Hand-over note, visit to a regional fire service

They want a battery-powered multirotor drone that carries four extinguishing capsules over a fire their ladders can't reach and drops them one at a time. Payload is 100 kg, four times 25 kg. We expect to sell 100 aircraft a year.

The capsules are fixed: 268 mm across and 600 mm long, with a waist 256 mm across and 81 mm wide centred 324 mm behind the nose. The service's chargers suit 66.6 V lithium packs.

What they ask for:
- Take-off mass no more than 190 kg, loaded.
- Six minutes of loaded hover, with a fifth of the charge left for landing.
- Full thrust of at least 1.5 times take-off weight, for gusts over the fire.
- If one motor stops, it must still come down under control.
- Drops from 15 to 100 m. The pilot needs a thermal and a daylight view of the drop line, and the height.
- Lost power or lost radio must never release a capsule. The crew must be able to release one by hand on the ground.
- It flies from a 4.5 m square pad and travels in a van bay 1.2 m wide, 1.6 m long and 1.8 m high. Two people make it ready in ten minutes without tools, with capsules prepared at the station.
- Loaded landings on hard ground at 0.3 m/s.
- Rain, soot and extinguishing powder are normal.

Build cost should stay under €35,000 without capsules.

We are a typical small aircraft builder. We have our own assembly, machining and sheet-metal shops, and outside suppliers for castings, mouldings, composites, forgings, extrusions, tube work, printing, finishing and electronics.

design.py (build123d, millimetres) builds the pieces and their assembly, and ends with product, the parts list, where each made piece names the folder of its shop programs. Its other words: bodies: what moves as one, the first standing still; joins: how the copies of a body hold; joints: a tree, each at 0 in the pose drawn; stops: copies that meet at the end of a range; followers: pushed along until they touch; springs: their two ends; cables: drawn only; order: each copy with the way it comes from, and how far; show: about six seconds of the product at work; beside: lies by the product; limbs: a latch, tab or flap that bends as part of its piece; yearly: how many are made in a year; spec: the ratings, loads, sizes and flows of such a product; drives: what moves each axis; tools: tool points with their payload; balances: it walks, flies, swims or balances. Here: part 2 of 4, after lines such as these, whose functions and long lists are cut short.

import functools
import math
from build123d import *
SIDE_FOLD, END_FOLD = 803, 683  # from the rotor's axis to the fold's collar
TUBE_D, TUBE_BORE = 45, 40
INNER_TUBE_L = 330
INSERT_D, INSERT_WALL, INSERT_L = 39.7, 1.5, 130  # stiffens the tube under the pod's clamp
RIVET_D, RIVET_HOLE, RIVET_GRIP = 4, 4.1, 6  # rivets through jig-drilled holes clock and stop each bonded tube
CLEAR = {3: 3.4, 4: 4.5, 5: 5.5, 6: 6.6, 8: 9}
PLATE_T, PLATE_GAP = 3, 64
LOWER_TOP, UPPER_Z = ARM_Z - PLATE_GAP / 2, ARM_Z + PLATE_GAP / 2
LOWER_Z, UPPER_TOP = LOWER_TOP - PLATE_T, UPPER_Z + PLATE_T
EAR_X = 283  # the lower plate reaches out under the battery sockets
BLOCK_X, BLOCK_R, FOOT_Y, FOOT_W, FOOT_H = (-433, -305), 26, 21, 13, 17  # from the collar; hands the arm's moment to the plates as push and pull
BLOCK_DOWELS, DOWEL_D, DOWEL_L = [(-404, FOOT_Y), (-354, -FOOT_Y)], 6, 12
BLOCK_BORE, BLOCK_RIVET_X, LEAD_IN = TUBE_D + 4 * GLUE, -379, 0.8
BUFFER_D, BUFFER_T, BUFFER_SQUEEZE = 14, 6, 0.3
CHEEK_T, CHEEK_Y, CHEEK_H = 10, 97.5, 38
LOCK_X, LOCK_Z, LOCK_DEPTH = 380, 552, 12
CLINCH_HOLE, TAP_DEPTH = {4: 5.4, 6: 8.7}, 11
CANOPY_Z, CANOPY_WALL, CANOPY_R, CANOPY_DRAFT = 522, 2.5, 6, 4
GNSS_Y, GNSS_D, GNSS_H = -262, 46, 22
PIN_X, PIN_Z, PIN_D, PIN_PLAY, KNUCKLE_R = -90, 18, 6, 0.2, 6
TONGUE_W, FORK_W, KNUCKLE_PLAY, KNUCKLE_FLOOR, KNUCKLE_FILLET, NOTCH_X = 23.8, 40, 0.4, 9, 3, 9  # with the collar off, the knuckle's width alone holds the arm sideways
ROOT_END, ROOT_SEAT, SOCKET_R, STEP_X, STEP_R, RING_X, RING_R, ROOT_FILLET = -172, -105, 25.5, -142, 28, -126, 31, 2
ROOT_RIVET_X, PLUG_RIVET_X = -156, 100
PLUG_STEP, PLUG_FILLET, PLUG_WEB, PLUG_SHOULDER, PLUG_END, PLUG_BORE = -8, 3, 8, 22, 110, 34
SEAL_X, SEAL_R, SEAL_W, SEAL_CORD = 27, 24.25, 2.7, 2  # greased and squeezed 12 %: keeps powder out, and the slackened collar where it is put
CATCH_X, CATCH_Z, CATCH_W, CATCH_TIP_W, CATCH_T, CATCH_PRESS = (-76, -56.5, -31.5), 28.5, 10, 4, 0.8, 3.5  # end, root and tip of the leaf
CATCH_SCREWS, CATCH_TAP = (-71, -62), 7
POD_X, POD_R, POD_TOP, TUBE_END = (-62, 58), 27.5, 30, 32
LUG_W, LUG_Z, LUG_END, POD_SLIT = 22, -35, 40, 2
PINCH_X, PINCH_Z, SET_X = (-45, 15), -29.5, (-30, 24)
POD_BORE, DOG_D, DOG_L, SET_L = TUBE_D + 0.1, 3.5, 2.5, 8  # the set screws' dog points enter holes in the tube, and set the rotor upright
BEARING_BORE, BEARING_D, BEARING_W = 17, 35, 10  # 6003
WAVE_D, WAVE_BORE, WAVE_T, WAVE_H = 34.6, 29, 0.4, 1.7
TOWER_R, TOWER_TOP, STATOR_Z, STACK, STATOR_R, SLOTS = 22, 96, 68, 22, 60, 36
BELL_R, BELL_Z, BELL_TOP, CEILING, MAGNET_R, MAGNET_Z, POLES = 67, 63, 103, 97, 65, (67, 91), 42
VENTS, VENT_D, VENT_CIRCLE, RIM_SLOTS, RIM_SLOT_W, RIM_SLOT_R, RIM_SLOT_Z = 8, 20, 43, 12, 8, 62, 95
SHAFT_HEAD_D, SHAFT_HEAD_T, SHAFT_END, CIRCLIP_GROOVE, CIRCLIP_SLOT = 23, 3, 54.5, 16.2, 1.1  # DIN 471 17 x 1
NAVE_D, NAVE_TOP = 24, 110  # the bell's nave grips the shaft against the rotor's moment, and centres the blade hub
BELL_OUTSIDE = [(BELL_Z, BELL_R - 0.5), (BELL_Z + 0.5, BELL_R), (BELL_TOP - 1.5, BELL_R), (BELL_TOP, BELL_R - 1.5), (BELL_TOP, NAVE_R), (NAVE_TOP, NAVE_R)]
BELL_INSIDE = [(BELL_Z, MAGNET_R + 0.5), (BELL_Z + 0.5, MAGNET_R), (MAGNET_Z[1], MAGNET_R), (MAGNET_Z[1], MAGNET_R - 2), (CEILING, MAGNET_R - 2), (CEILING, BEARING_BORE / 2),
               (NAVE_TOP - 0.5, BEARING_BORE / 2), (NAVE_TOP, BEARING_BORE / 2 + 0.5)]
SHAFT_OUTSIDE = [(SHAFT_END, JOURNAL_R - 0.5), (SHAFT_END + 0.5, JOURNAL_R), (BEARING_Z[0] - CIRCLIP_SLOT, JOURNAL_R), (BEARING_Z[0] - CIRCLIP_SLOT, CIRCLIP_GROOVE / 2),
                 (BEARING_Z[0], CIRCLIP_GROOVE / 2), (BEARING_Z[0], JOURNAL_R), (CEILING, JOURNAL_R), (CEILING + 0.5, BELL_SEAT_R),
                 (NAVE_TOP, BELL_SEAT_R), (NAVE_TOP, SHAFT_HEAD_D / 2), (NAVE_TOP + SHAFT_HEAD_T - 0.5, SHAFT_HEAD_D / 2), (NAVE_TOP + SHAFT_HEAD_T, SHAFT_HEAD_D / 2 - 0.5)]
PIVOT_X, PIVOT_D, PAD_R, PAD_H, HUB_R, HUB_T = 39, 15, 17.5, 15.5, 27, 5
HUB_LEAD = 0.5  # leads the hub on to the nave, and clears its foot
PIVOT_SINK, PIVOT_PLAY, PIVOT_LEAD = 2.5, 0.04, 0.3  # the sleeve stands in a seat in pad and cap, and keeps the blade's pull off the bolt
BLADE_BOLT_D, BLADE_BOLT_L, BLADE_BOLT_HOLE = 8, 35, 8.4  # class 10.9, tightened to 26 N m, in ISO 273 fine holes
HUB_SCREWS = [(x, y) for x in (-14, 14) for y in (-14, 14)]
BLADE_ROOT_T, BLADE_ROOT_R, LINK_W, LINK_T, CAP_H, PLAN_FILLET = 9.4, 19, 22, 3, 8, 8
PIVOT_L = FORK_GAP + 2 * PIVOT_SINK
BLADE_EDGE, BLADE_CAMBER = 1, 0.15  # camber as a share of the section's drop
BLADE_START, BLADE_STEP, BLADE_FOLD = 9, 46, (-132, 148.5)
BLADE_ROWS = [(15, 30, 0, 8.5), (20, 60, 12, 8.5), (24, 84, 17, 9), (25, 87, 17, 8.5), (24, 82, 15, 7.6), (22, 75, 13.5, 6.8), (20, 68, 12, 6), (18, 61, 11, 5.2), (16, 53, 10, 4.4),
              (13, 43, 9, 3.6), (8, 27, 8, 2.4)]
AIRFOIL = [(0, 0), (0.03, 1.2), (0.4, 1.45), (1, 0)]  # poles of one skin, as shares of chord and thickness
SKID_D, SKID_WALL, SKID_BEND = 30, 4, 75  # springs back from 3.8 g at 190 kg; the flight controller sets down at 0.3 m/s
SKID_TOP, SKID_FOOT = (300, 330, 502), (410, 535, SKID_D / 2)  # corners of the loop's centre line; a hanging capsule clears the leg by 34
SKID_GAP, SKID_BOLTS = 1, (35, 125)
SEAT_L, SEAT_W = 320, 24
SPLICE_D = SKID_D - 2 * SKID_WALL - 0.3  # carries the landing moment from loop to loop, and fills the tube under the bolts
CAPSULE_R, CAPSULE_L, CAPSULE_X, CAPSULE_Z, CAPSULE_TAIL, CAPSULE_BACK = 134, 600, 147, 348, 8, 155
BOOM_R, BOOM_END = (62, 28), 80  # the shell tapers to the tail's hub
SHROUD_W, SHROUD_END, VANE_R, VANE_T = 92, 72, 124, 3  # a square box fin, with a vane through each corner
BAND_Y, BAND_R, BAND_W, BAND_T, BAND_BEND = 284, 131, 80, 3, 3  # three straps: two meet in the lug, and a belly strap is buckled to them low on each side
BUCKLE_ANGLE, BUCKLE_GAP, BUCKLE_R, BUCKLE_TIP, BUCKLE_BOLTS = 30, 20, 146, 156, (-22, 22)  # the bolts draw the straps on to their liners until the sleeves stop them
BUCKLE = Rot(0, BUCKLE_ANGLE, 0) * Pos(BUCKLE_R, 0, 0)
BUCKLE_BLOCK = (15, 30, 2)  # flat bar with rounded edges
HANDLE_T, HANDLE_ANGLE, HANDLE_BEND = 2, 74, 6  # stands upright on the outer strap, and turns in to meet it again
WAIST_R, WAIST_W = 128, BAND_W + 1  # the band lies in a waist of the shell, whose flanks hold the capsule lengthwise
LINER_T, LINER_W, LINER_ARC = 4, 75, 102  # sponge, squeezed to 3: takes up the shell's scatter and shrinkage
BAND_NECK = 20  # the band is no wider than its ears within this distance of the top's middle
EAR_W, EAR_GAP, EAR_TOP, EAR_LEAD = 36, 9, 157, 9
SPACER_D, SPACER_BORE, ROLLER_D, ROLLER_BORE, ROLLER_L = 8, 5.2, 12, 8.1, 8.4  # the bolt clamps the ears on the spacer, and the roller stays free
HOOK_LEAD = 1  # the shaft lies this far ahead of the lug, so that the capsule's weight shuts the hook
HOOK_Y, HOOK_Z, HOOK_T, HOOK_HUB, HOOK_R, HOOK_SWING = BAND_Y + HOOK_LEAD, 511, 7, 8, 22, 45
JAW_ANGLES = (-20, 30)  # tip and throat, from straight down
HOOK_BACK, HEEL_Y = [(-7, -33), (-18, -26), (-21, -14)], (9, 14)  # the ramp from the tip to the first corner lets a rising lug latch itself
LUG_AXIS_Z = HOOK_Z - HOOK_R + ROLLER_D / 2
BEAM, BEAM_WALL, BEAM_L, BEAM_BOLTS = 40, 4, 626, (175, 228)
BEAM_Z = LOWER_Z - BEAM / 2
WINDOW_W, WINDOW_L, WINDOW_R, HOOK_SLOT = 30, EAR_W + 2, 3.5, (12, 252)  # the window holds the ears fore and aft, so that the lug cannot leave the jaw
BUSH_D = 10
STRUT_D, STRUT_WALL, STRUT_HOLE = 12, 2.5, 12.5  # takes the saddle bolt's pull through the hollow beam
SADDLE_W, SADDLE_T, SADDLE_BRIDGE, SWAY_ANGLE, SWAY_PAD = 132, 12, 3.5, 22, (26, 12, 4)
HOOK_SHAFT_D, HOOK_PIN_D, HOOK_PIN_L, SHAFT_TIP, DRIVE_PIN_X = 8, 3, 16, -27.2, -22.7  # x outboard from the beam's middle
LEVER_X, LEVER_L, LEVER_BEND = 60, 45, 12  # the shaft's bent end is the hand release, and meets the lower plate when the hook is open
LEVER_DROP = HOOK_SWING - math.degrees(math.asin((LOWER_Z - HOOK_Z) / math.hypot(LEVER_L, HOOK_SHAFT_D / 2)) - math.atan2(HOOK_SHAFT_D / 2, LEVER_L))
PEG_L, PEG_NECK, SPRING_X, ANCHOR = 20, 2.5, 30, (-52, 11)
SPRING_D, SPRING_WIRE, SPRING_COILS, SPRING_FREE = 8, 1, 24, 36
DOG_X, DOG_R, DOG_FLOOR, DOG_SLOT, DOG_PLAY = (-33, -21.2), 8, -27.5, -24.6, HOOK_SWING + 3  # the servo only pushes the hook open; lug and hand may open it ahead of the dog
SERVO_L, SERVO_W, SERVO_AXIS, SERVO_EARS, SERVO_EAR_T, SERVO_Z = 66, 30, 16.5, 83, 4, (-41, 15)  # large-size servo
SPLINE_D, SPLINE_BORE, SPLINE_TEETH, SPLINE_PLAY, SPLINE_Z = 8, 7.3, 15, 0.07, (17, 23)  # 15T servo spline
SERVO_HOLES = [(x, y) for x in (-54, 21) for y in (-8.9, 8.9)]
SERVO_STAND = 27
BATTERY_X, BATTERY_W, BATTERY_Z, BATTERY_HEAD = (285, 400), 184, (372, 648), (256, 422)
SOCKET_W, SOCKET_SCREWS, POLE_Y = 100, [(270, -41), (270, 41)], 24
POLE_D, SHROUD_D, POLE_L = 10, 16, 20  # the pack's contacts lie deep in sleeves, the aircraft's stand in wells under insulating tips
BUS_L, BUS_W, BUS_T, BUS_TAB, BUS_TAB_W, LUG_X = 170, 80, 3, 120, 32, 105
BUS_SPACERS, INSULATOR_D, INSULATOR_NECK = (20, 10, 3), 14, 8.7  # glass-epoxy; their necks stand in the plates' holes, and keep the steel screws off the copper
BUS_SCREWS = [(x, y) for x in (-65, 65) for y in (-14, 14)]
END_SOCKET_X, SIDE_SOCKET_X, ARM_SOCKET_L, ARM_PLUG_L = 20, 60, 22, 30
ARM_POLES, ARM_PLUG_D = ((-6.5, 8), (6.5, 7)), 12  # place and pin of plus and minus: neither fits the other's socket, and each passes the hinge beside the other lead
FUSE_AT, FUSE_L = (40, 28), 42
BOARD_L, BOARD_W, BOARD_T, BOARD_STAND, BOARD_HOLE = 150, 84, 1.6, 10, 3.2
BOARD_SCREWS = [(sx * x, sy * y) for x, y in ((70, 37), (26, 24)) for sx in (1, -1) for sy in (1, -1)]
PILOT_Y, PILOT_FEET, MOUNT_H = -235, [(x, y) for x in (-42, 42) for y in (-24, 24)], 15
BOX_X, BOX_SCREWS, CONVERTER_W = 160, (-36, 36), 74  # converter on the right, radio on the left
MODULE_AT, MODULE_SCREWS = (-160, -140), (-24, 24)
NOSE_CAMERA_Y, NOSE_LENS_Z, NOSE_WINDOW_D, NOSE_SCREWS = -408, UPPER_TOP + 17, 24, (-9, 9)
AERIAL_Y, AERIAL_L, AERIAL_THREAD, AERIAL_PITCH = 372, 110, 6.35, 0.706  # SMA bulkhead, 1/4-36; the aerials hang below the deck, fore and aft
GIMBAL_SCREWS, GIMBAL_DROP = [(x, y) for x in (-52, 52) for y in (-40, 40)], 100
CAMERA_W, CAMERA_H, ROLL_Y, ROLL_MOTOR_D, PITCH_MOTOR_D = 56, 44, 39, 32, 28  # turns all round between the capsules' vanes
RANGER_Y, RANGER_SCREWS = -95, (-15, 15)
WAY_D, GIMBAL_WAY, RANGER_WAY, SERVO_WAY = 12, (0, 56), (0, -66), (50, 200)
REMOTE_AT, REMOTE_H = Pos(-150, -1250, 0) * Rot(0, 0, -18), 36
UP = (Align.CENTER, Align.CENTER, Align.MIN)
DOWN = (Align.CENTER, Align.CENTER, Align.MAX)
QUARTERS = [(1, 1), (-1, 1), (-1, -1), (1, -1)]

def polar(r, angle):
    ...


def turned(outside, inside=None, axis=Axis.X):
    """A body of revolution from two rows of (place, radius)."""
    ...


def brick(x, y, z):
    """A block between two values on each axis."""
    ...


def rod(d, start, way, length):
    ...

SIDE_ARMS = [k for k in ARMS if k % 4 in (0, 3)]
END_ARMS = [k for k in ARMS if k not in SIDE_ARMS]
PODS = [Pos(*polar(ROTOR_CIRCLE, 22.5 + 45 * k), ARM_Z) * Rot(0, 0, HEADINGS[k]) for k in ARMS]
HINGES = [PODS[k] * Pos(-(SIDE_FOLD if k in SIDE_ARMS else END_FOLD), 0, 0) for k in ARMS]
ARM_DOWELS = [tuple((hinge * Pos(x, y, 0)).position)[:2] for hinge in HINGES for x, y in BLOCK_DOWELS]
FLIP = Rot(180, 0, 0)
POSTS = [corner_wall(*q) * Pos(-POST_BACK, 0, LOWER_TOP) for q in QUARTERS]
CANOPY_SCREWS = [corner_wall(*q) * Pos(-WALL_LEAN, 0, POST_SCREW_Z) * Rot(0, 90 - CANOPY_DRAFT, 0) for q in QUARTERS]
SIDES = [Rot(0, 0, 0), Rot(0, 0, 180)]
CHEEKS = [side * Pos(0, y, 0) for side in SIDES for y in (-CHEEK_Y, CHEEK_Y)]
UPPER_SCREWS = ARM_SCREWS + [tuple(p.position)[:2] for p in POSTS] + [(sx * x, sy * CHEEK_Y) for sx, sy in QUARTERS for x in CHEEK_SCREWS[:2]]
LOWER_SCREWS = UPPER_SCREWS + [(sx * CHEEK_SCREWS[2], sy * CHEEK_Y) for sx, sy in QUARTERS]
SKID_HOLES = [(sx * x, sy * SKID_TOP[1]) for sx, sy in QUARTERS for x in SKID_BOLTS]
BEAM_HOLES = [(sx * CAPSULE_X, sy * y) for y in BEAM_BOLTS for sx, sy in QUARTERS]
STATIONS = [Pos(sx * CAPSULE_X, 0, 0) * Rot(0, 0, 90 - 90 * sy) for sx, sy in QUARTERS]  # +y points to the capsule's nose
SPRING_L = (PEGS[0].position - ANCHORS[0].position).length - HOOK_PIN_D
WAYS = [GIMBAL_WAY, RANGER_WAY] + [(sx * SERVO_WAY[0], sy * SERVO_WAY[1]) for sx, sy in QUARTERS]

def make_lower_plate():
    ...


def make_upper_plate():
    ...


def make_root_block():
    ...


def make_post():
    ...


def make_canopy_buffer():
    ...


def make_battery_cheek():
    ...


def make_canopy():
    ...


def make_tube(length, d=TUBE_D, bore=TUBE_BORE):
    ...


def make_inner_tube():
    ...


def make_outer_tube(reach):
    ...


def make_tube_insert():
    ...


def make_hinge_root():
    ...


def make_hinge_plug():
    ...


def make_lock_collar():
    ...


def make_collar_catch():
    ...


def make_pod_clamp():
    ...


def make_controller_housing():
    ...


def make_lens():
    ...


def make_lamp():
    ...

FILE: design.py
def make_magnet_ring():
    with BuildPart() as ring:
        with BuildSketch(Plane.XY.offset(MAGNET_Z[0])):
            Circle(MAGNET_R - 0.03)
            Circle(STATOR_R + 0.6, mode=Mode.SUBTRACT)
            with PolarLocations(STATOR_R + 1, POLES):
                Rectangle(4, 1.5, mode=Mode.SUBTRACT)
        extrude(amount=MAGNET_Z[1] - MAGNET_Z[0])
    return ring.part


def make_motor_bell():
    with BuildPart() as bell:
        add(turned(BELL_OUTSIDE, BELL_INSIDE, Axis.Z))
        with Locations((0, 0, BELL_TOP)):
            with PolarLocations(VENT_CIRCLE, VENTS, 180 / VENTS):
                Hole(VENT_D / 2, BELL_TOP - CEILING)
            with Locations(*HUB_SCREWS):
                Hole(2.5, BELL_TOP - CEILING)
        with BuildSketch(Plane.XY.offset(RIM_SLOT_Z)):
            with PolarLocations(RIM_SLOT_R + 5, RIM_SLOTS):
                SlotCenterToCenter(10, RIM_SLOT_W)
        extrude(amount=BELL_TOP - RIM_SLOT_Z, mode=Mode.SUBTRACT)
    return bell.part


def make_motor_shaft():
    return turned(SHAFT_OUTSIDE, axis=Axis.Z)


def make_bearing_ring(outer):
    bore, rim = BEARING_BORE / 2, BEARING_D / 2
    if not outer:
        return make_ring(BEARING_BORE, 22.8, BEARING_W)
    return turned([(0, rim - 0.3), (0.3, rim), (BEARING_W - 0.3, rim), (BEARING_W, rim - 0.3)],
                  [(0, rim - 2.5), (0.5, rim - 2.5), (0.5, bore + 3), (BEARING_W - 0.5, bore + 3), (BEARING_W - 0.5, rim - 2.5), (BEARING_W, rim - 2.5)], Axis.Z)


def make_wave_washer():
    wave, turns = (WAVE_H - WAVE_T) / 2, [math.radians(10 * k) for k in range(36)]
    rims = [Edge.make_spline([(d / 2 * math.cos(a), d / 2 * math.sin(a), wave + wave * math.cos(3 * a)) for a in turns], periodic=True) for d in (WAVE_BORE, WAVE_D)]
    with BuildPart() as washer:
        extrude(Face.make_surface_from_curves(*rims), amount=WAVE_T, dir=(0, 0, 1))
    return washer.part


def make_circlip():
    with BuildPart() as clip:
        with BuildSketch():
            with Locations((0, 0.45)):
                Circle(CIRCLIP_GROOVE / 2 + 1.85)
            with Locations((0, -9)):
                Rectangle(10, 4.5)
            Circle(CIRCLIP_GROOVE / 2, mode=Mode.SUBTRACT)
            Rectangle(3.3, 15, align=(Align.CENTER, Align.MAX), mode=Mode.SUBTRACT)
        extrude(amount=1)
    return clip.part


# ================================================================ propellers
def hub_plan():
    with BuildSketch() as plan:
        Circle(HUB_R)
        SlotCenterToCenter(2 * PIVOT_X, 2 * PAD_R)
        fillet(plan.vertices().filter_by(lambda v: abs(v.Y) > 1 and abs(v.X) < HUB_R), PLAN_FILLET)
    return plan.sketch


def link_plan():
    with BuildSketch() as plan:
        Rectangle(2 * PIVOT_X, LINK_W)
        with Locations((PIVOT_X, 0), (-PIVOT_X, 0)):
            Circle(PAD_R)
        fillet(plan.vertices().filter_by(lambda v: abs(v.Y) > 1), PLAN_FILLET)
    return plan.sketch


def make_blade_hub():
    with BuildPart() as hub:
        extrude(hub_plan(), HUB_T, dir=(0, 0, 1))
        with Locations((PIVOT_X, 0), (-PIVOT_X, 0)):
            Cylinder(PAD_R, PAD_H, align=UP)
            Hole(BLADE_BOLT_D / 2)
            with Locations((0, 0, PAD_H)):
                Hole(PIVOT_D / 2, PIVOT_SINK)
        chamfer(hub.edges(Select.LAST).filter_by(GeomType.CIRCLE).group_by(Axis.Z)[-1], PIVOT_LEAD)
        Hole(NAVE_D / 2)
        chamfer(hub.edges(Select.LAST).filter_by(GeomType.CIRCLE).sort_by(Axis.Z)[0], HUB_LEAD)
        with Locations(*HUB_SCREWS):
            Hole(CLEAR[5] / 2)
    return hub.part


def make_blade_link():
    with BuildPart() as link:
        extrude(link_plan(), LINK_T, dir=(0, 0, 1))
        with Locations((PIVOT_X, 0), (-PIVOT_X, 0)):
            Cylinder(PAD_R, CAP_H, align=UP)
            Hole(BLADE_BOLT_HOLE / 2)
            Hole(PIVOT_D / 2, PIVOT_SINK)
        chamfer(link.edges(Select.LAST).filter_by(GeomType.CIRCLE).group_by(Axis.Z)[0], PIVOT_LEAD)
    return link.part


def make_blade_sleeve():
    with BuildPart() as sleeve:
        Cylinder((PIVOT_D - PIVOT_PLAY) / 2, PIVOT_L, align=UP)
        chamfer(sleeve.edges().filter_by(GeomType.CIRCLE), PIVOT_LEAD)
        Hole(BLADE_BOLT_HOLE / 2)
    return sleeve.part


def make_blade(hand):
    """hand 1 turns counter-clockwise."""
    with BuildPart() as blade:
        for k, (nose, chord, pitch, thick) in enumerate(BLADE_ROWS):
            run, drop = polar(chord, pitch)
            skin = [[(hand * (nose - run * u), drop * (1 / 6 + BLADE_CAMBER * h - u) + side * (BLADE_EDGE + h * (thick - BLADE_EDGE)) / 2) for u, h in AIRFOIL] for side in (1, -1)]
            with BuildSketch(Plane.YZ.offset(BLADE_START + k * BLADE_STEP)):
                with BuildLine():
                    for poles in skin:
                        Bezier(*poles)
                    for end in (0, -1):
                        Line(skin[0][end], skin[1][end])
                make_face()
        loft()
        Cylinder(BLADE_ROOT_R, BLADE_ROOT_T)
        Hole(PIVOT_D / 2 + 0.025)  # a PTFE-lined steel bush is moulded into the solid root
    return blade.part


# ================================================================ landing gear
def skid_corners():
    near = [(SKID_GAP / 2, -SKID_TOP[1], SKID_TOP[2]), (SKID_TOP[0], -SKID_TOP[1], SKID_TOP[2]), (SKID_FOOT[0], -SKID_FOOT[1], SKID_FOOT[2])]
    return near + [(x, -y, z) for x, y, z in near[::-1]]


def make_skid_loop():
    with BuildPart() as skid:
        with BuildLine() as path:
            FilletPolyline(*skid_corners(), radius=SKID_BEND)
        with BuildSketch(Plane(skid_corners()[0], z_dir=(1, 0, 0))):
            Circle(SKID_D / 2)
            Circle(SKID_D / 2 - SKID_WALL, mode=Mode.SUBTRACT)
        sweep(path=path.line)
        add([rod(CLEAR[6], (x, y, SKID_TOP[2] - SKID_D), (0, 0, 1), 2 * SKID_D) for x, y in SKID_HOLES if x > 0], mode=Mode.SUBTRACT)
    return skid.part


def make_skid_splice():
    with BuildPart() as splice:
        add(rod(SPLICE_D, (-SEAT_L / 2, 0, 0), (1, 0, 0), SEAT_L))
        with Locations(*[(s * x, 0) for s in (1, -1) for x in SKID_BOLTS]):
            Hole(CLEAR[6] / 2)
    return splice.part


def seat_section():
    rise = LOWER_Z - SKID_TOP[2]
    with BuildSketch() as section:
        with Locations((0, rise)):
            Rectangle(SEAT_W, rise - 10, align=(Align.CENTER, Align.MAX))
        Circle(SKID_D / 2, mode=Mode.SUBTRACT)
        with Locations((-8, rise - 7.5), (8, rise - 7.5)):
            Rectangle(4, 10, mode=Mode.SUBTRACT)
    return section.sketch


def make_skid_seat():
    with BuildPart() as seat:
        extrude(Plane.YZ * seat_section(), SEAT_L / 2, both=True)
        with Locations(*[(s * x, 0) for s in (1, -1) for x in SKID_BOLTS]):
            Hole(CLEAR[6] / 2)
    return seat.part


# ================================================================ release rack
def beam_window():
    with BuildSketch() as window:
        with Locations((0, BAND_Y)):
            RectangleRounded(WINDOW_W, WINDOW_L, WINDOW_R)
        with Locations((0, HOOK_SLOT[1])):
            RectangleRounded(HOOK_SLOT[0], BAND_Y - HOOK_SLOT[1], WINDOW_R, align=(Align.CENTER, Align.MIN))
    return window.sketch


def make_rack_beam():
    with BuildPart() as beam:
        with BuildSketch(Plane.XZ):
            Rectangle(BEAM, BEAM)
            Rectangle(BEAM - 2 * BEAM_WALL, BEAM - 2 * BEAM_WALL, mode=Mode.SUBTRACT)
        extrude(amount=BEAM_L / 2, both=True)
        with BuildSketch():
            add([turn * beam_window() for turn in SIDES])
        extrude(amount=-BEAM, mode=Mode.SUBTRACT)
        for s in (1, -1):
            with Locations(*[Pos(0, s * y, -BEAM / 2) * FLIP for y in BEAM_BOLTS]):
                CounterBoreHole(CLEAR[6] / 2, STRUT_HOLE / 2, BEAM / 2)
            add(rod(BUSH_D, (-BEAM, s * HOOK_Y, HOOK_Z - BEAM_Z), (1, 0, 0), 2 * BEAM), mode=Mode.SUBTRACT)
            add([rod(4, (0, s * (HOOK_Y + y), HOOK_Z - BEAM_Z + z), (-1, 0, 0), BEAM) for y, z in SERVO_HOLES], mode=Mode.SUBTRACT)
            add(rod(HOOK_PIN_D, (0, s * (HOOK_Y + ANCHOR[0]), HOOK_Z - BEAM_Z + ANCHOR[1]), (1, 0, 0), BEAM), mode=Mode.SUBTRACT)
    return beam.part


def make_beam_strut():
    return make_ring(STRUT_D - 2 * STRUT_WALL, STRUT_D, BEAM - BEAM_WALL)


def hook_side():
    """The jaw is an arc under the lug; the heel meets the beam's roof when the hook is shut."""
    tip, throat = (Vector(polar(HOOK_R, -90 - a)) - Vector(HOOK_LEAD, 0) for a in JAW_ANGLES)
    roof = LOWER_Z - BEAM_WALL - HOOK_Z
    with BuildSketch() as side:
        with BuildLine():
            Polyline(tip, tip - Vector(0, 1), *HOOK_BACK, polar(HOOK_HUB - 1, 160), (0, 0), polar(HOOK_HUB - 1, 215), throat)
            RadiusArc(throat, tip, -HOOK_R)
        make_face()
        Circle(HOOK_HUB)
        Polygon((0, 0), (HOOK_HUB - 1, 0), (HEEL_Y[1], roof - 3), (HEEL_Y[1], roof), (HEEL_Y[0], roof), (0, HOOK_HUB - 2), align=None)
        on_hub = [v for v in side.vertices() if abs(math.hypot(v.X, v.Y) - HOOK_HUB) < 0.01]
        fillet([*on_hub, side.vertices().sort_by_distance(throat)[0]], 2.5)
    return side.sketch


def make_hook():
    with BuildPart() as hook:
        extrude(Plane.YZ * hook_side(), HOOK_T / 2, both=True)
        Cylinder(HOOK_SHAFT_D / 2 + 0.025, HOOK_T, rotation=(0, 90, 0), mode=Mode.SUBTRACT)
        Cylinder(HOOK_PIN_D / 2, HOOK_PIN_L + 4, rotation=(LEVER_DROP, 0, 0), mode=Mode.SUBTRACT)
    return hook.part


def make_hook_shaft():
    with BuildPart() as shaft:
        with BuildLine() as path:
            FilletPolyline((SHAFT_TIP, 0), (LEVER_X, 0), (LEVER_X, -LEVER_L), radius=LEVER_BEND)
        with BuildSketch(Plane.YZ.offset(SHAFT_TIP)):
            Circle(HOOK_SHAFT_D / 2)
        sweep(path=path.line)
        chamfer(shaft.edges().group_by(Axis.X)[0] + shaft.edges().group_by(Axis.Y)[0], 0.3)
        with Locations(*[(x, 0) for x in (DRIVE_PIN_X, 0, SPRING_X)]):
            Hole(HOOK_PIN_D / 2)
    return shaft.part


def make_hook_spring():
    return make_ring(SPRING_D - 2 * SPRING_WIRE, SPRING_D, SPRING_L)


def make_spring_peg():
    r = HOOK_PIN_D / 2
    return turned([(PEG_NECK - PEG_L, r - 0.3), (PEG_NECK - PEG_L + 0.6, r), (-0.8, r), (-0.4, r - 0.5), (0.4, r - 0.5), (0.8, r), (PEG_NECK, r)], axis=Axis.Z)


def spline_socket():
    tooth = [(SPLINE_D + SPLINE_PLAY, -4.5), (SPLINE_BORE - 0.1, -3.5), (SPLINE_BORE - 0.1, 3.5), (SPLINE_D + SPLINE_PLAY, 4.5)]  # diameter, angle
    return [polar(d / 2, 360 * k / SPLINE_TEETH - 90 + angle) for k in range(SPLINE_TEETH) for d, angle in tooth]


def dog_passes():
    """The drive pin's angles from one end of its play to the other."""
    return [90 + DOG_PLAY * (k / 3 - 0.5) for k in range(4)]


def make_servo_dog():
    with BuildPart() as dog:
        add(turned([(x, DOG_R) for x in DOG_X], [(DOG_X[0], SPLINE_BORE / 2), (DOG_FLOOR, SPLINE_BORE / 2), (DOG_FLOOR, HOOK_SHAFT_D / 2 + 0.1), (DOG_X[1], HOOK_SHAFT_D / 2 + 0.1)]))
        with BuildSketch(Plane.YZ.offset(DOG_X[0])):
            Polygon(*spline_socket(), align=None)
        extrude(amount=DOG_FLOOR - DOG_X[0], mode=Mode.SUBTRACT)
        with BuildSketch(Plane.YZ.offset(DOG_SLOT)):
            for angle in dog_passes():
                Rectangle(3 * DOG_R, HOOK_PIN_D, rotation=angle)
        extrude(amount=DOG_X[1] - DOG_SLOT, mode=Mode.SUBTRACT)
    return dog.part


def make_servo_mount():
    middle = SERVO_AXIS - SERVO_L / 2
    with BuildPart() as mount:
        with BuildSketch():
            with Locations((middle, 0)):
                RectangleRounded(SERVO_EARS + 4, SERVO_W, 3)
            with Locations(*SERVO_HOLES):
                Circle(CLEAR[4] / 2, mode=Mode.SUBTRACT)
            Circle(DOG_R + 1.5, mode=Mode.SUBTRACT)
        extrude(amount=SERVO_STAND)
        with Locations((middle, 0)):
            Box(SERVO_L + 0.6, SERVO_W, SERVO_STAND - 3, align=UP, mode=Mode.SUBTRACT)
    return mount.part


def make_servo_case():
    middle = SERVO_AXIS - SERVO_L / 2
    with BuildPart() as case:
        add(brick((SERVO_AXIS - SERVO_L, SERVO_AXIS), (-SERVO_W / 2, SERVO_W / 2), SERVO_Z))
        fillet(case.edges().filter_by(Axis.Z), 1)
        with BuildSketch():
            with Locations((middle, 0)):
                RectangleRounded(SERVO_EARS, SERVO_W, 1.6)
            with Locations(*SERVO_HOLES):
                Circle(CLEAR[4] / 2, mode=Mode.SUBTRACT)
        extrude(amount=SERVO_EAR_T)
        add(rod(18, (0, 0, SERVO_Z[1]), (0, 0, 1), SPLINE_Z[0] - SERVO_Z[1]))
        add(rod(SPLINE_D + 0.4, (0, 0, SERVO_Z[1]), (0, 0, 1), SPLINE_Z[0] - SERVO_Z[1]), mode=Mode.SUBTRACT)
    return case.part


def make_servo_output():
    with BuildPart() as output:
        add(rod(SPLINE_D, (0, 0, SERVO_Z[1]), (0, 0, 1), SPLINE_Z[1] - SERVO_Z[1]))
        with Locations((0, 0, SPLINE_Z[1])):
            with PolarLocations(SPLINE_D / 2, SPLINE_TEETH):
                Box(0.9, 0.7, SPLINE_Z[1] - SPLINE_Z[0], align=DOWN, mode=Mode.SUBTRACT)
            Hole(2, 6)
    return output.part


def saddle_side():
    """About the capsule's axis. It straddles the beam and bears on the lower plate."""
    top, land = LOWER_Z - CAPSULE_Z, CAPSULE_R + SWAY_PAD[2] - 0.5  # the pads are squeezed
    crown = top - BEAM - SADDLE_BRIDGE
    knee = (land - crown * math.cos(math.radians(SWAY_ANGLE))) / math.sin(math.radians(SWAY_ANGLE))
    toe = crown - (SADDLE_W / 2 - knee) * math.tan(math.radians(SWAY_ANGLE))
    with BuildSketch() as side:
        Polygon((-SADDLE_W / 2, top), (-SADDLE_W / 2, toe), (-knee, crown), (knee, crown), (SADDLE_W / 2, toe), (SADDLE_W / 2, top), align=None)
        with Locations((0, top)):
            Rectangle(BEAM + 0.6, BEAM, align=(Align.CENTER, Align.MAX), mode=Mode.SUBTRACT)
        with Locations((43, top - 23), (-43, top - 23)):
            RectangleRounded(20, 20, 6, mode=Mode.SUBTRACT)
    return side.sketch


def make_sway_saddle():
    with BuildPart() as saddle:
        extrude(Plane.XZ * saddle_side(), SADDLE_T / 2, both=True)
        add(rod(CLEAR[6], (0, 0, 0), (0, 0, 1), LOWER_Z), mode=Mode.SUBTRACT)
    return saddle.part


def make_sway_pad():
    with BuildPart() as pad:
        with BuildSketch():
            RectangleRounded(*SWAY_PAD[:2], 2)
        extrude(amount=SWAY_PAD[2])
    return pad.part


def strap_bend(gap):
    """Centre of the bend under a flange, along and across the middle of its gap, and its angle from there."""
    across, r = gap / 2 + BAND_T + BAND_BEND, BAND_R + BAND_T + BAND_BEND
    return math.sqrt(r * r - across * across), across, math.degrees(math.asin(across / r))


# The two ends of a strap, counter-clockwise: angle of the gap's middle, gap, reach of the flange
UPPER_STRAP = [(-BUCKLE_ANGLE, BUCKLE_GAP, BUCKLE_TIP), (90, EAR_GAP, EAR_TOP)]
BELLY_STRAP = [(BUCKLE_ANGLE - 180, BUCKLE_GAP, BUCKLE_TIP), (-BUCKLE_ANGLE, BUCKLE_GAP, BUCKLE_TIP)]


def strap_arc(ends):
    return [angle + s * strap_bend(gap)[2] for s, (angle, gap, _) in zip((1, -1), ends)]


def strap_side(ends):
    arc = strap_arc(ends)
    with BuildSketch() as side:
        with BuildLine():
            for r in (BAND_R, BAND_R + BAND_T):
                ThreePointArc(polar(r, arc[0]), polar(r, sum(arc) / 2), polar(r, arc[1]))
            for s, start, (angle, gap, tip) in zip((1, -1), arc, ends):
                root, across, _ = strap_bend(gap)
                tips = []
                for r, bend in ((BAND_R, BAND_BEND + BAND_T), (BAND_R + BAND_T, BAND_BEND)):
                    flange = [Vector(u, s * (across - bend)).rotate(Axis.Z, angle) for u in (root, tip)]
                    RadiusArc(polar(r, start), flange[0], -s * bend)
                    tips.append(Line(*flange) @ 1)
                Line(*tips)
        make_face()
    return side.sketch


def buckle_holes():
    return [BUCKLE * rod(CLEAR[5], (0, y, -BUCKLE_GAP), (0, 0, 1), 2 * BUCKLE_GAP) for y in BUCKLE_BOLTS]


def make_capsule_band():
    with BuildPart() as band:
        extrude(Plane.XZ * strap_side(UPPER_STRAP), BAND_W / 2, both=True)
        for s in (1, -1):
            with BuildSketch(Plane.XZ.offset(s * EAR_W / 2)):
                reach = math.degrees(BAND_NECK / BAND_R)
                Polygon((0, 0), polar(200, 90 - reach), polar(200, 90 + reach), align=None)
            extrude(amount=s * BAND_W, mode=Mode.SUBTRACT)
        chamfer(band.edges().filter_by(Axis.X).group_by(Axis.Z)[-1], EAR_LEAD)  # the ears find the beam's window
        add([rod(CLEAR[5], (0, 0, LUG_AXIS_Z - CAPSULE_Z), (1, 0, 0), EAR_GAP), *buckle_holes()], mode=Mode.SUBTRACT)
    return band.part


def make_belly_strap():
    with BuildPart() as strap:
        extrude(Plane.XZ * strap_side(BELLY_STRAP), BAND_W / 2, both=True)
        add([side * hole for side in SIDES for hole in buckle_holes()], mode=Mode.SUBTRACT)
    return strap.part


def handle_leg():
    """The straight length on each side of the handle's bend."""
    return (BAND_R + BAND_T - HANDLE_BEND) * math.tan(math.radians(HANDLE_ANGLE / 2))


def make_band_handle():
    seat = BAND_R + BAND_T
    with BuildPart() as handle:
        with BuildSketch(Plane.XZ):
            with BuildLine():
                for t in (0, HANDLE_T):
                    FilletPolyline((seat + t, 0), (seat + t, (seat + t) * math.tan(math.radians(HANDLE_ANGLE / 2))), polar(seat + t, HANDLE_ANGLE), radius=HANDLE_BEND + t)
                for angle in (0, HANDLE_ANGLE):
                    Line(polar(seat, angle), polar(seat + HANDLE_T, angle))
            make_face()
        extrude(amount=BAND_W / 2, both=True)
    return handle.part


def make_buckle_block():
    with BuildPart() as block:
        with BuildSketch(Plane.XZ):
            RectangleRounded(*BUCKLE_BLOCK, align=(Align.CENTER, Align.MIN))
        extrude(amount=BAND_W / 2, both=True)
        add([rod(5, (0, y, 0), (0, 0, 1), TAP_DEPTH) for y in BUCKLE_BOLTS], mode=Mode.SUBTRACT)
    return block.part


def make_band_liner():
    with BuildPart() as liner:
        with BuildSketch(Plane.XZ):
            Circle(BAND_R)
            Circle(BAND_R - LINER_T, mode=Mode.SUBTRACT)
            Polygon((0, 0), *(polar(2 * BAND_R, s * LINER_ARC / 2 - 90) for s in (-1, 1)), align=None, mode=Mode.INTERSECT)
        extrude(amount=LINER_W / 2, both=True)
    return liner.part

def make_lug_spacer():
    return make_tube(EAR_GAP, SPACER_D, SPACER_BORE)


def make_lug_sleeve():
    return make_tube(ROLLER_L, ROLLER_D, ROLLER_BORE)


def make_capsule():
    nose = CAPSULE_TAIL + CAPSULE_L - CAPSULE_R
    with BuildPart() as capsule:
        with BuildSketch():
            with BuildLine():
                FilletPolyline((BOOM_R[1], BOOM_END), (BOOM_R[0], CAPSULE_BACK), (CAPSULE_R, CAPSULE_BACK), (CAPSULE_R, nose), radius=20)
                RadiusArc((CAPSULE_R, nose), (0, nose + CAPSULE_R), -CAPSULE_R)
                Polyline((0, nose + CAPSULE_R), (0, BOOM_END), (BOOM_R[1], BOOM_END))
            make_face()
            with Locations((WAIST_R, BAND_Y)):
                Rectangle(CAPSULE_R, WAIST_W, align=(Align.MIN, Align.CENTER), mode=Mode.SUBTRACT)
        revolve(axis=Axis.Y)
    return capsule.part


def make_capsule_tail():
    end = Plane.XZ.offset(-CAPSULE_TAIL)
    with BuildPart() as tail:
        with BuildSketch(end):  # hub and vanes
            Circle(BOOM_R[1])
            for angle in (45, -45):
                Rectangle(2 * VANE_R, VANE_T, rotation=angle)
        extrude(amount=CAPSULE_TAIL - BOOM_END)
        with BuildSketch(end):  # box
            Rectangle(SHROUD_W, SHROUD_W)
            Rectangle(SHROUD_W - 2 * VANE_T, SHROUD_W - 2 * VANE_T, mode=Mode.SUBTRACT)
        extrude(amount=CAPSULE_TAIL - SHROUD_END)
    return tail.part


# ================================================================ supply
def make_battery():
    seat, wide = LOWER_TOP + CHEEK_H, CHEEK_Y + CHEEK_T / 2
    with BuildPart() as pack:
        add(brick(BATTERY_HEAD, (-wide, wide), (seat, BATTERY_Z[1])))
        chamfer(pack.edges().group_by(Axis.Z)[-1], 9)
        add(brick((BATTERY_X[0], BATTERY_HEAD[1]), (-BATTERY_W / 2, BATTERY_W / 2), (LOWER_Z, seat)))
        with BuildSketch(Plane.XY.offset(BATTERY_Z[0] + 4)):
            with Locations((sum(BATTERY_X) / 2, 0)):
                RectangleRounded(BATTERY_X[1] - BATTERY_X[0], BATTERY_W, 5)
        extrude(amount=LOWER_Z - BATTERY_Z[0] - 4)
        for x in (BATTERY_X[0] + 8, BATTERY_X[1] - 7.3):  # corner guards
            with Locations(*[(x, s * (BATTERY_W / 2 - 7.8), BATTERY_Z[0]) for s in (1, -1)]):
                Box(16, 16, 22, align=UP)
        add([brick((x, x + 38), (-60, 60), (BATTERY_Z[1] - 34, BATTERY_Z[1])) for x in (290, 350)], mode=Mode.SUBTRACT)  # handle
        add(brick((290, 388), (-60, 60), (BATTERY_Z[1] - 34, BATTERY_Z[1] - 14)), mode=Mode.SUBTRACT)
        add(brick((BATTERY_HEAD[1] - 4, BATTERY_HEAD[1]), (-80, 0), (556, 562)), mode=Mode.SUBTRACT)  # window of the charge lights
        add(rod(18, (BATTERY_HEAD[1], 40, 604), (-1, 0, 0), 2), mode=Mode.SUBTRACT)  # sunken power button
        add(rod(13, (BATTERY_HEAD[1] - 2, 40, 604), (1, 0, 0), 1.5))
        add([brick((BATTERY_X[1] - 17, BATTERY_X[1] - 15), sorted((s * (BATTERY_W / 2 - 1), s * BATTERY_W)), (BATTERY_Z[0] + 22, LOWER_Z)) for s in (1, -1)], mode=Mode.SUBTRACT)  # seam of the case
        add([Pos(SOCKET_SCREWS[0][0], s * POLE_Y, seat - POLE_L) * make_ring(POLE_D, SHROUD_D - 0.4, POLE_L) for s in (1, -1)])
        add([rod(5, (LOCK_X, s * BATTERY_W / 2, LOCK_Z), (0, -s, 0), LOCK_DEPTH) for s in (1, -1)], mode=Mode.SUBTRACT)
    return pack.part


def make_battery_socket():
    top = LOWER_TOP + CHEEK_H - 1
    with BuildPart() as socket:
        add(brick((BATTERY_HEAD[0], EAR_X), (-SOCKET_W / 2, SOCKET_W / 2), (LOWER_TOP, top)))
        fillet(socket.edges().filter_by(Axis.Z), 4)
        with Locations(*[(SOCKET_SCREWS[0][0], s * POLE_Y, top) for s in (1, -1)]):
            CounterSinkHole(SHROUD_D / 2, SHROUD_D / 2 + 1, POLE_L, 90)
            Cylinder(POLE_D / 2, POLE_L, align=DOWN)
        add([rod(4, (x, y, LOWER_TOP), (0, 0, 1), 11) for x, y in SOCKET_SCREWS], mode=Mode.SUBTRACT)
    return socket.part


def make_bus_plate():
    with BuildPart() as plate:
        with BuildSketch() as flat:
            Rectangle(BUS_L, BUS_W)
            with Locations((BUS_TAB / 2, POLE_Y), (-BUS_TAB / 2, -POLE_Y)):
                Rectangle(BUS_TAB, BUS_TAB_W)
            fillet(flat.vertices(), 4)
            with Locations(*BUS_SCREWS, (LUG_X, POLE_Y), (-LUG_X, -POLE_Y)):
                Circle(CLEAR[8] / 2, mode=Mode.SUBTRACT)
        extrude(amount=BUS_T)
    return plate.part


def make_bus_insulator(length):
    top = length + BUS_T - 0.3
    return turned([(0, INSULATOR_D / 2), (length, INSULATOR_D / 2), (length, INSULATOR_NECK / 2), (top - 0.5, INSULATOR_NECK / 2), (top, INSULATOR_NECK / 2 - 0.5)],
                  [(0, CLEAR[5] / 2), (top, CLEAR[5] / 2)], Axis.Z)


def make_cable_lug():
    with BuildPart() as lug:
        with BuildSketch():
            with Locations((5, 0)):
                SlotOverall(28, 18)
        extrude(amount=3)
        add(rod(14, (12, 0, 7.2), (1, 0, 0), 24))
        Hole(4.2)
    return lug.part


def make_terminal_boot():
    half = BUS_TAB_W / 2 - 0.2
    with BuildPart() as boot:
        add(brick((-15, 40), (-half - 1.5, half + 1.5), (-15, 16.5)))
        fillet(boot.edges().filter_by(Axis.X), 3)
        add([brick((-15, 38), (-half, half), (-13.5, 15)), rod(13, (36, 0, 7.2), (1, 0, 0), 5)], mode=Mode.SUBTRACT)
    return boot.part


def make_fuse_holder():
    with BuildPart() as holder:
        Box(10, FUSE_L, 12, align=(Align.CENTER, Align.MIN, Align.MIN))
        fillet(holder.edges().filter_by(Axis.Y).group_by(Axis.Z)[-1], 3)
    return holder.part


def make_arm_socket():
    edge, half = BUS_W / 2 + 1, BUS_SPACERS[1] / 2 + BUS_T
    with BuildPart() as socket:
        add(brick((-13, 13), (edge, edge + ARM_SOCKET_L), (-13, 13)))
        chamfer(socket.edges().filter_by(Axis.Y).group_by(Axis.Z)[-1], 3)  # the key
        add([brick((-6, 6), (edge - 13, edge), z) for z in ((half, half + 2), (-half - 2, -half))])  # solder tabs, potted once they are soldered
        add([rod(d, (x, edge + ARM_SOCKET_L, 0), (0, -1, 0), 15) for x, d in ARM_POLES], mode=Mode.SUBTRACT)
    return socket.part


def make_arm_plug(x, d):
    face = BUS_W / 2 + 1 + ARM_SOCKET_L
    with BuildPart() as plug:
        add([rod(ARM_PLUG_D, (x, face, 0), (0, 1, 0), ARM_PLUG_L), rod(d, (x, face, 0), (0, -1, 0), 14)])
        chamfer(plug.edges().group_by(Axis.Y)[0], 1)
    return plug.part


# ================================================================ avionics
def make_hub_board():
    with BuildPart() as board:
        with BuildSketch():
            Rectangle(BOARD_L, BOARD_W)
            with Locations(*BOARD_SCREWS):
                Circle(BOARD_HOLE / 2, mode=Mode.SUBTRACT)
        extrude(amount=BOARD_T)
    return board.part


def make_flight_controller():
    with BuildPart() as case:
        Box(66, 62, 20, align=UP)
        chamfer(case.edges().group_by(Axis.Z)[-1], 3)
        with BuildSketch():
            RectangleRounded(98, 62, 6)
        extrude(amount=3)
        with Locations(*PILOT_FEET):
            Hole(CLEAR[4] / 2)
    return case.part


def make_gel_mount():
    return turned([(-10, 2), (0, 2), (0, 7.5), (2, 7.5), (6, 4), (MOUNT_H - 6, 4), (MOUNT_H - 2, 7.5), (MOUNT_H, 7.5), (MOUNT_H, 2), (MOUNT_H + 10, 2)], axis=Axis.Z)


def make_converter():
    with BuildPart() as case:
        Box(CONVERTER_W, 100, 32, align=UP)
        with Locations(*[(x, 0, 32) for x in range(-28, 29, 7)]):
            Box(4, 100, 12, mode=Mode.SUBTRACT)
        add([rod(4, (0, y, 0), (0, 0, 1), 7) for y in BOX_SCREWS], mode=Mode.SUBTRACT)
    return case.part


def make_radio():
    with BuildPart() as case:
        Box(46, 86, 18, align=UP)
        fillet(case.edges().filter_by(Axis.Z), 4)
        add([rod(8, (-10, s * 43, 9), (0, s, 0), 10) for s in (1, -1)])  # aerial sockets
        add([rod(4, (0, y, 0), (0, 0, 1), 7) for y in BOX_SCREWS], mode=Mode.SUBTRACT)
    return case.part


def make_power_module():
    with BuildPart() as case:
        Box(60, 30, 14, align=UP)
        fillet(case.edges().filter_by(Axis.Z), 3)
        add([rod(4, (x, 0, 0), (0, 0, 1), 7) for x in MODULE_SCREWS], mode=Mode.SUBTRACT)
    return case.part


def make_aerial():
    return turned([(-AERIAL_L, 2), (2 - AERIAL_L, 3.5), (-30, 4.5), (-8, 4.5), (-8, 5.5), (0, 5.5), (0, AERIAL_THREAD / 2), (10, AERIAL_THREAD / 2)], axis=Axis.Z)


def make_nose_camera():
    with BuildPart() as case:
        Box(30, 24, 32, align=UP)
        fillet(case.edges().filter_by(Axis.Y), 3)
        add(rod(18, (0, -12, NOSE_LENS_Z - UPPER_TOP), (0, -1, 0), 8))
        add([rod(3, (x, 0, 0), (0, 0, 1), 9) for x in NOSE_SCREWS], mode=Mode.SUBTRACT)
    return case.part


def make_gnss_antenna():
    return turned([(0, GNSS_D / 2 - 5), (GNSS_H - 12, GNSS_D / 2 - 5), (GNSS_H - 10, GNSS_D / 2), (GNSS_H - 3, GNSS_D / 2), (GNSS_H, GNSS_D / 2 - 5)], axis=Axis.Z)


def make_rangefinder():
    with BuildPart() as case:
        Box(44, 34, 22, align=DOWN)
        fillet(case.edges().filter_by(Axis.Z), 4)
        add([rod(16, (x, 0, -22), (0, 0, -1), 8) for x in (-10, 10)])
        add([rod(3, (x, 0, 0), (0, 0, -1), 9) for x in RANGER_SCREWS], mode=Mode.SUBTRACT)
    return case.part


def make_gimbal_base():
    with BuildPart() as base:
        for z, size in ((0, (116, 92)), (-18, (80, 80))):
            with BuildSketch(Plane.XY.offset(z)):
                RectangleRounded(*size, 6)
            extrude(amount=-6)
        with Locations((0, 0, -12)):
            with PolarLocations(28, 4):
                Sphere(8)  # rubber isolators
        add(rod(44, (0, 0, -24), (0, 0, -1), 12))
        add([rod(CLEAR[4], (x, y, 0), (0, 0, -1), 6) for x, y in GIMBAL_SCREWS], mode=Mode.SUBTRACT)
        add(rod(12.1, (0, 0, -36), (0, 0, 1), 8), mode=Mode.SUBTRACT)
    return base.part


def make_gimbal_yaw_arm():
    with BuildPart() as arm:
        add([rod(44, (0, 0, -36), (0, 0, -1), 10), rod(12, (0, 0, -36), (0, 0, 1), 8)])
        add([brick((-11, 11), (0, ROLL_Y + 11), (-46, -37)), brick((-11, 11), (ROLL_Y + 4, ROLL_Y + 11), (-GIMBAL_DROP, -37)), rod(ROLL_MOTOR_D, (0, ROLL_Y, -GIMBAL_DROP), (0, 1, 0), 12)])
        add(rod(10.1, (0, ROLL_Y, -GIMBAL_DROP), (0, 1, 0), 8), mode=Mode.SUBTRACT)
    return arm.part


def make_gimbal_roll_arm():
    half = CAMERA_W / 2
    with BuildPart() as arm:
        add([rod(ROLL_MOTOR_D, (0, ROLL_Y, 0), (0, -1, 0), 7), rod(10, (0, ROLL_Y, 0), (0, 1, 0), 8), brick((-half - 9, half + 9), (ROLL_Y - 8, ROLL_Y - 3), (-8, 8))])
        for s in (1, -1):
            add([brick(sorted((s * (half + 3), s * (half + 9))), (0, ROLL_Y - 3), (-8, 8)), rod(PITCH_MOTOR_D, (s * half, 0, 0), (s, 0, 0), 11)])
            add(rod(8.1, (s * half, 0, 0), (s, 0, 0), 6), mode=Mode.SUBTRACT)
    return arm.part


def make_gimbal_camera():
    with BuildPart() as camera:
        Box(CAMERA_W, CAMERA_H, CAMERA_H)
        fillet(camera.edges().filter_by(Axis.X), 10)
        add(rod(8, (-CAMERA_W / 2 - 6, 0, 0), (1, 0, 0), CAMERA_W + 12))
        for x, d in ((-13, 22), (14, 18)):  # thermal and daylight lenses
            add(rod(d, (x, -CAMERA_H / 2, 0), (0, -1, 0), 5))
            add(rod(d - 5, (x, -CAMERA_H / 2 - 5, 0), (0, 1, 0), 2), mode=Mode.SUBTRACT)
    return camera.part


# ================================================================ remote
REMOTE_STICKS, REMOTE_AERIALS, REMOTE_KEYS, REMOTE_SCREEN = [(-50, 45), (50, 45)], (-52, 52), [(x, 33) for x in (-19, 0, 19)], (128, 74, -26)
SPARE_AT, SPARE_H, SPARE_PLAN = (-17, 78), 30, [(-23, 0), (29, 0), (29, 18), (21, 26), (-11, 26), (-23, 10)]
BARREL_R, BARREL_Z, BARREL_Y, BARREL_FLARE = 12, 17, (14, 58), 1


def make_remote_case():
    with BuildPart() as case:
        with BuildSketch() as plan:
            Polygon((-95, -75), (-62, -75), (-54, -69), (54, -69), (62, -75), (95, -75), (95, 48), (68, 76), (-68, 76), (-95, 48), align=None)
            fillet(plan.vertices(), 9)
        extrude(amount=REMOTE_H)
        with BuildSketch(Plane.XZ):
            for s in (1, -1):
                with Locations(Pos(s * 72, REMOTE_H) * Rot(0, 0, -s * 18)):
                    Rectangle(80, 20, align=(Align.CENTER, Align.MIN))
        extrude(amount=90, both=True, mode=Mode.SUBTRACT)
        with Locations((0, REMOTE_SCREEN[2], REMOTE_H)):
            Box(*REMOTE_SCREEN[:2], 2, align=DOWN, mode=Mode.SUBTRACT)
            Box(REMOTE_SCREEN[0] + 10, REMOTE_SCREEN[1] + 6, 0.5, align=DOWN, mode=Mode.SUBTRACT)  # bezel
        with BuildSketch(Plane.XY.offset(REMOTE_H - 16)):  # seam of the two shells
            add(plan.sketch)
            add(offset(plan.sketch, -0.8, mode=Mode.PRIVATE), mode=Mode.SUBTRACT)
        extrude(amount=1, mode=Mode.SUBTRACT)
        with BuildSketch(Plane.XY.offset(REMOTE_H)):  # rings round the sticks and keys
            for places, r in ((REMOTE_STICKS, 19), (REMOTE_KEYS, 4.5)):
                with Locations(*places):
                    Circle(r + 1.5)
                    Circle(r, mode=Mode.SUBTRACT)
        extrude(amount=-1, mode=Mode.SUBTRACT)
        add([rod(13, (x, 74, REMOTE_H - 12), (0, 1, 0), 12) for x in REMOTE_AERIALS])
        add([rod(4, (s * 78, 58, 16), (s, 1, 0), 18) for s in (1, -1)])  # shoulder switches
    return case.part


def make_remote_screen():
    with BuildPart() as screen:
        Box(*REMOTE_SCREEN[:2], 1.5, align=UP)
    return screen.part


def make_remote_stick():
    return turned([(0, 19), (2, 19), (3, 15), (5, 15), (6, 11), (8, 11), (9, 7), (11, 7), (12, 2.5), (17, 2.5), (17, 4.5), (27, 4.5)], axis=Axis.Z)


def make_remote_key():
    return turned([(0, 4.5), (1.2, 4.5), (1.8, 3.8)], axis=Axis.Z)


def make_remote_aerial():
    return turned([(0, 4), (4, 5.5), (20, 5.5), (128, 3), (130, 1.8)], axis=Axis.Z)


def make_pilot_camera():
    root, tip = BARREL_Y
    with BuildPart() as camera:
        with BuildSketch() as plan:
            Polygon(*SPARE_PLAN, align=None)
            fillet(plan.vertices(), 6.5)
        extrude(amount=SPARE_H)
        fillet(camera.edges().group_by(Axis.Z)[-1], 6)
        fillet(camera.edges().group_by(Axis.Z)[0], 3)
        with BuildSketch(Plane.XY.offset(SPARE_H / 3)):  # seam of the two shells
            add(plan.sketch)
            add(offset(plan.sketch, -0.6, mode=Mode.PRIVATE), mode=Mode.SUBTRACT)
        extrude(amount=0.8, mode=Mode.SUBTRACT)
        with BuildSketch(Plane.XY.offset(BARREL_Z)):  # the barrel, with a round rim and a sunken lens
            with BuildLine():
                FilletPolyline((BARREL_R - BARREL_FLARE, root), (BARREL_R, tip), (BARREL_R / 2, tip), radius=5)
                Line((BARREL_R / 2, tip), (BARREL_R / 2, tip - 2.5))
                RadiusArc((BARREL_R / 2, tip - 2.5), (0, tip - 1), -BARREL_R - 1)
                Polyline((0, tip - 1), (0, root), (BARREL_R - BARREL_FLARE, root))
            make_face()
        revolve(axis=Axis((0, 0, BARREL_Z), (0, 1, 0)))
        with Locations((-2, 12, SPARE_H)):  # key
            Cylinder(5, 1, align=UP)
        with Locations((13, 15, SPARE_H)):  # sunken screw
            Hole(2.2, 1.2)
    return camera.part


# ================================================================ standard parts
def make_ring(bore, d, t):
    return turned([(0, d / 2), (t, d / 2)], [(0, bore / 2), (t, bore / 2)], Axis.Z)


def socketed(profile, key):
    """A screw with a hexagon socket in its top."""
    with BuildPart() as screw:
        add(turned(profile, axis=Axis.Z))
        with BuildSketch(Plane.XY.offset(profile[-1][0])):
            RegularPolygon(key / 2, 6, major_radius=False)
        extrude(amount=-key / 2, mode=Mode.SUBTRACT)
    return screw.part


def shank(d, length):
    return [(-length, 0.38 * d), (-length + 0.12 * d, d / 2), (0, d / 2)]


def make_cap_screw(d, length):
    head, key = {4: (7, 3), 5: (8.5, 4), 8: (13, 6)}[d]
    return socketed(shank(d, length) + [(0, head / 2), (0.9 * d, head / 2), (d, head / 2 - 0.4)], key)


def make_button_screw(d, length):
    head, key = {3: (5.7, 2), 4: (7.6, 2.5), 5: (9.5, 3), 6: (10.5, 4), 8: (14, 5)}[d]
    return socketed(shank(d, length) + [(0, head / 2), (0.08 * d, head / 2), (0.33 * d, 0.4 * head), (0.55 * d, 0.62 * key)], key)


def make_set_screw():
    return socketed([(-SET_L, DOG_D / 2 - 0.3), (0.3 - SET_L, DOG_D / 2), (DOG_L - SET_L, DOG_D / 2), (DOG_L - SET_L, 2.5), (0, 2.5)], 2.5)


def make_rivet():
    r = RIVET_D / 2
    return turned([(-RIVET_GRIP - 4.5, 1.5), (-RIVET_GRIP - 4, r + 0.2), (-RIVET_GRIP - 1.6, 2.9), (-RIVET_GRIP, r), (0, r), (0, 4.2), (0.6, 4.2), (1.4, 2.7), (1.7, 1.2)], axis=Axis.Z)


def make_thumb_screw():
    return turned(shank(5, 20) + [(0, 10), (3.5, 10), (4, 9.5)], axis=Axis.Z)


def make_nut(d, flats, height, collar=0):
    with BuildPart() as nut:
        with BuildSketch():
            RegularPolygon(flats / 2, 6, major_radius=False)
        extrude(amount=height)
        if collar:
            Cylinder(flats / 2 - 0.4, height + collar, align=UP)
        Hole(d / 2)
    return nut.part


def make_clinch_nut(d, body, height):
    return turned([(-0.9, CLINCH_HOLE[d] / 2), (0, CLINCH_HOLE[d] / 2), (0, body / 2), (height, body / 2)], [(-0.9, d / 2), (height, d / 2)], Axis.Z)


def make_dowel(d, length):
    return turned([(0, d / 2 - 0.5), (0.5, d / 2), (length - 0.5, d / 2), (length, d / 2 - 0.5)], axis=Axis.Z)


def make_bush():
    return turned([(-4.5, BUSH_D / 2), (0, BUSH_D / 2), (0, 7.5), (1, 7.5)], [(-4.5, HOOK_SHAFT_D / 2 + 0.02), (1, HOOK_SHAFT_D / 2 + 0.02)], Axis.Z)


def make_cable_bush():
    r, bore = WAY_D / 2, WAY_D / 2 - 1.2
    with BuildPart() as bush:
        add(turned([(-7, r - 0.4), (-PLATE_T - 0.4, r + 0.5), (-PLATE_T, r + 0.5), (-PLATE_T, r), (0, r), (0, r + 1.5), (1.5, r + 1.5)], [(-7, bore), (1, bore), (1.5, bore + 0.5)], Axis.Z))
        with Locations((0, 0, -1)), PolarLocations(r, 4):
            Box(4, 1.5, 7, align=DOWN, mode=Mode.SUBTRACT)
    return bush.part


def make_o_ring(bore, cord):
    with BuildPart() as ring:
        Torus((bore + cord) / 2, cord / 2)
    return ring.part


def copies(piece, places):
    return [place * piece for place in places]


def on(frames, *places):
    """Each of the places in each of the frames."""
    return [frame * place for frame in frames for place in places]


def at(points, z, turn=Rot(0, 0, 0)):
    return [Pos(x, y, z) * turn for x, y in points]


TO_X, FROM_X, TO_Y, FROM_Y = Rot(0, 90, 0), Rot(0, -90, 0), Rot(-90, 0, 0), Rot(90, 0, 0)  # where a part's z points
GIMBAL, LENS_AT = Pos(0, 0, LOWER_Z), Pos(0, 0, LOWER_Z - GIMBAL_DROP)
CAPSULES = on(STATIONS, Pos(0, 0, CAPSULE_Z))
SADDLES = on(CAPSULES, Pos(0, BEAM_BOLTS[0], 0))
SLEEVES = on(STATIONS, Pos(0, BAND_Y, LUG_AXIS_Z))
RIVETS = on(HINGES, Pos(BLOCK_RIVET_X, BLOCK_R, 0) * TO_Y,
            *[Pos(x, s * r, 0) * turn for x, r in ((ROOT_RIVET_X, SOCKET_R), (PLUG_RIVET_X, TUBE_D / 2)) for s, turn in ((1, TO_Y), (-1, FROM_Y))])
BANDS = [capsule * Pos(0, BAND_Y, 0) * SIDES[sx != sy] for capsule, (sx, sy) in zip(CAPSULES, QUARTERS)]  # x points outboard
BUCKLES = on(on(BANDS, *SIDES), BUCKLE)  # outboard and inboard in turn
BUCKLE_HOLES, BUCKLE_FACE = [(0, y) for y in BUCKLE_BOLTS], BUCKLE_GAP / 2 + BAND_T
SET_TOP = POD_BORE / 2 + SET_L - DOG_L
PILOT_MOUNTS = [(x, PILOT_Y + y) for x, y in PILOT_FEET]

if __name__ == "__main__":
    assembly = Compound(children=[
        Pos(0, 0, LOWER_Z) * make_lower_plate(),  # Lower plate-1
        Pos(0, 0, UPPER_Z) * make_upper_plate(),  # Upper plate-1
        *copies(make_root_block(), HINGES),  # Root block
        *copies(make_post(), POSTS),  # Post
        *copies(make_battery_cheek(), CHEEKS),  # Battery cheek
        *copies(make_button_screw(5, 12), at(LOWER_SCREWS, LOWER_Z, FLIP) + at(UPPER_SCREWS, UPPER_TOP)),  # Frame screw
        *copies(make_dowel(DOWEL_D, DOWEL_L), at(ARM_DOWELS, LOWER_Z) + at(ARM_DOWELS, UPPER_TOP - DOWEL_L)),  # Block dowel
        *copies(make_clinch_nut(6, 11, 4), at(SKID_HOLES + BEAM_HOLES, LOWER_TOP)),  # Clinch nut
        *copies(make_clinch_nut(4, 7.9, 2), at(GIMBAL_SCREWS, LOWER_TOP)),  # Gimbal nut
        *copies(make_cable_bush(), at(WAYS, LOWER_TOP)),  # Cable bush
        Pos() * make_canopy(),  # Canopy-1
        *copies(make_canopy_buffer(), on(CANOPY_SCREWS, Pos(0, 0, BUFFER_SQUEEZE - CANOPY_WALL) * FLIP)),  # Canopy buffer
        *copies(make_button_screw(4, 16), CANOPY_SCREWS),  # Canopy screw
        *copies(make_skid_loop(), SIDES),  # Skid loop
        *copies(make_skid_splice(), on(SIDES, Pos(0, *SKID_TOP[1:]))),  # Skid splice
        *copies(make_skid_seat(), on(SIDES, Pos(0, *SKID_TOP[1:]))),  # Skid seat
        *copies(make_button_screw(6, 50), at(SKID_HOLES, SKID_TOP[2] - SKID_D / 2, FLIP)),  # Skid bolt

        *copies(make_inner_tube(), on(HINGES, Pos(ROOT_SEAT - INNER_TUBE_L, 0, 0))),  # Inner tube
        *copies(make_hinge_root(), HINGES),  # Hinge root
        *copies(make_hinge_plug(), HINGES),  # Hinge plug
        *copies(make_dowel(PIN_D, FORK_W), on(HINGES, Pos(PIN_X, -FORK_W / 2, PIN_Z) * TO_Y)),  # Hinge pin
        *copies(make_o_ring(TUBE_D, SEAL_CORD), on(HINGES, Pos(SEAL_X + SEAL_W / 2, 0, 0) * TO_X)),  # Collar ring
        *copies(make_lock_collar(), HINGES),  # Lock collar
        *copies(make_collar_catch(), on(HINGES, Pos(0, 0, CATCH_Z))),  # Collar catch
        *copies(make_button_screw(3, 6), on(HINGES, *[Pos(x, 0, CATCH_Z + CATCH_T) for x in CATCH_SCREWS])),  # Catch screw
        *copies(make_rivet(), RIVETS),  # Tube rivet
        *copies(make_outer_tube(SIDE_FOLD), on([HINGES[k] for k in SIDE_ARMS], Pos(PLUG_SHOULDER, 0, 0))),  # Long tube
        *copies(make_outer_tube(END_FOLD), on([HINGES[k] for k in END_ARMS], Pos(PLUG_SHOULDER, 0, 0))),  # Short tube
        *copies(make_tube_insert(), on(PODS, Pos(TUBE_END - INSERT_L, 0, 0))),  # Tube insert

        *copies(make_pod_clamp(), PODS),  # Pod clamp
        *copies(make_cap_screw(4, 20), on(PODS, *[Pos(x, -LUG_W / 2, PINCH_Z) * FROM_Y for x in PINCH_X])),  # Pinch screw
        *copies(make_set_screw(), on(PODS, *[Pos(x, s * SET_TOP, 0) * turn for s, turn in ((1, TO_Y), (-1, FROM_Y)) for x in SET_X])),  # Pod set screw
        *copies(make_lens(), on(PODS, Pos(POD_X[1], 0, 0))),  # Lens
        *copies(make_lamp(), on(PODS, Pos(POD_X[1], 0, 0))),  # Lamp
        *copies(make_controller_housing(), PODS),  # Controller housing
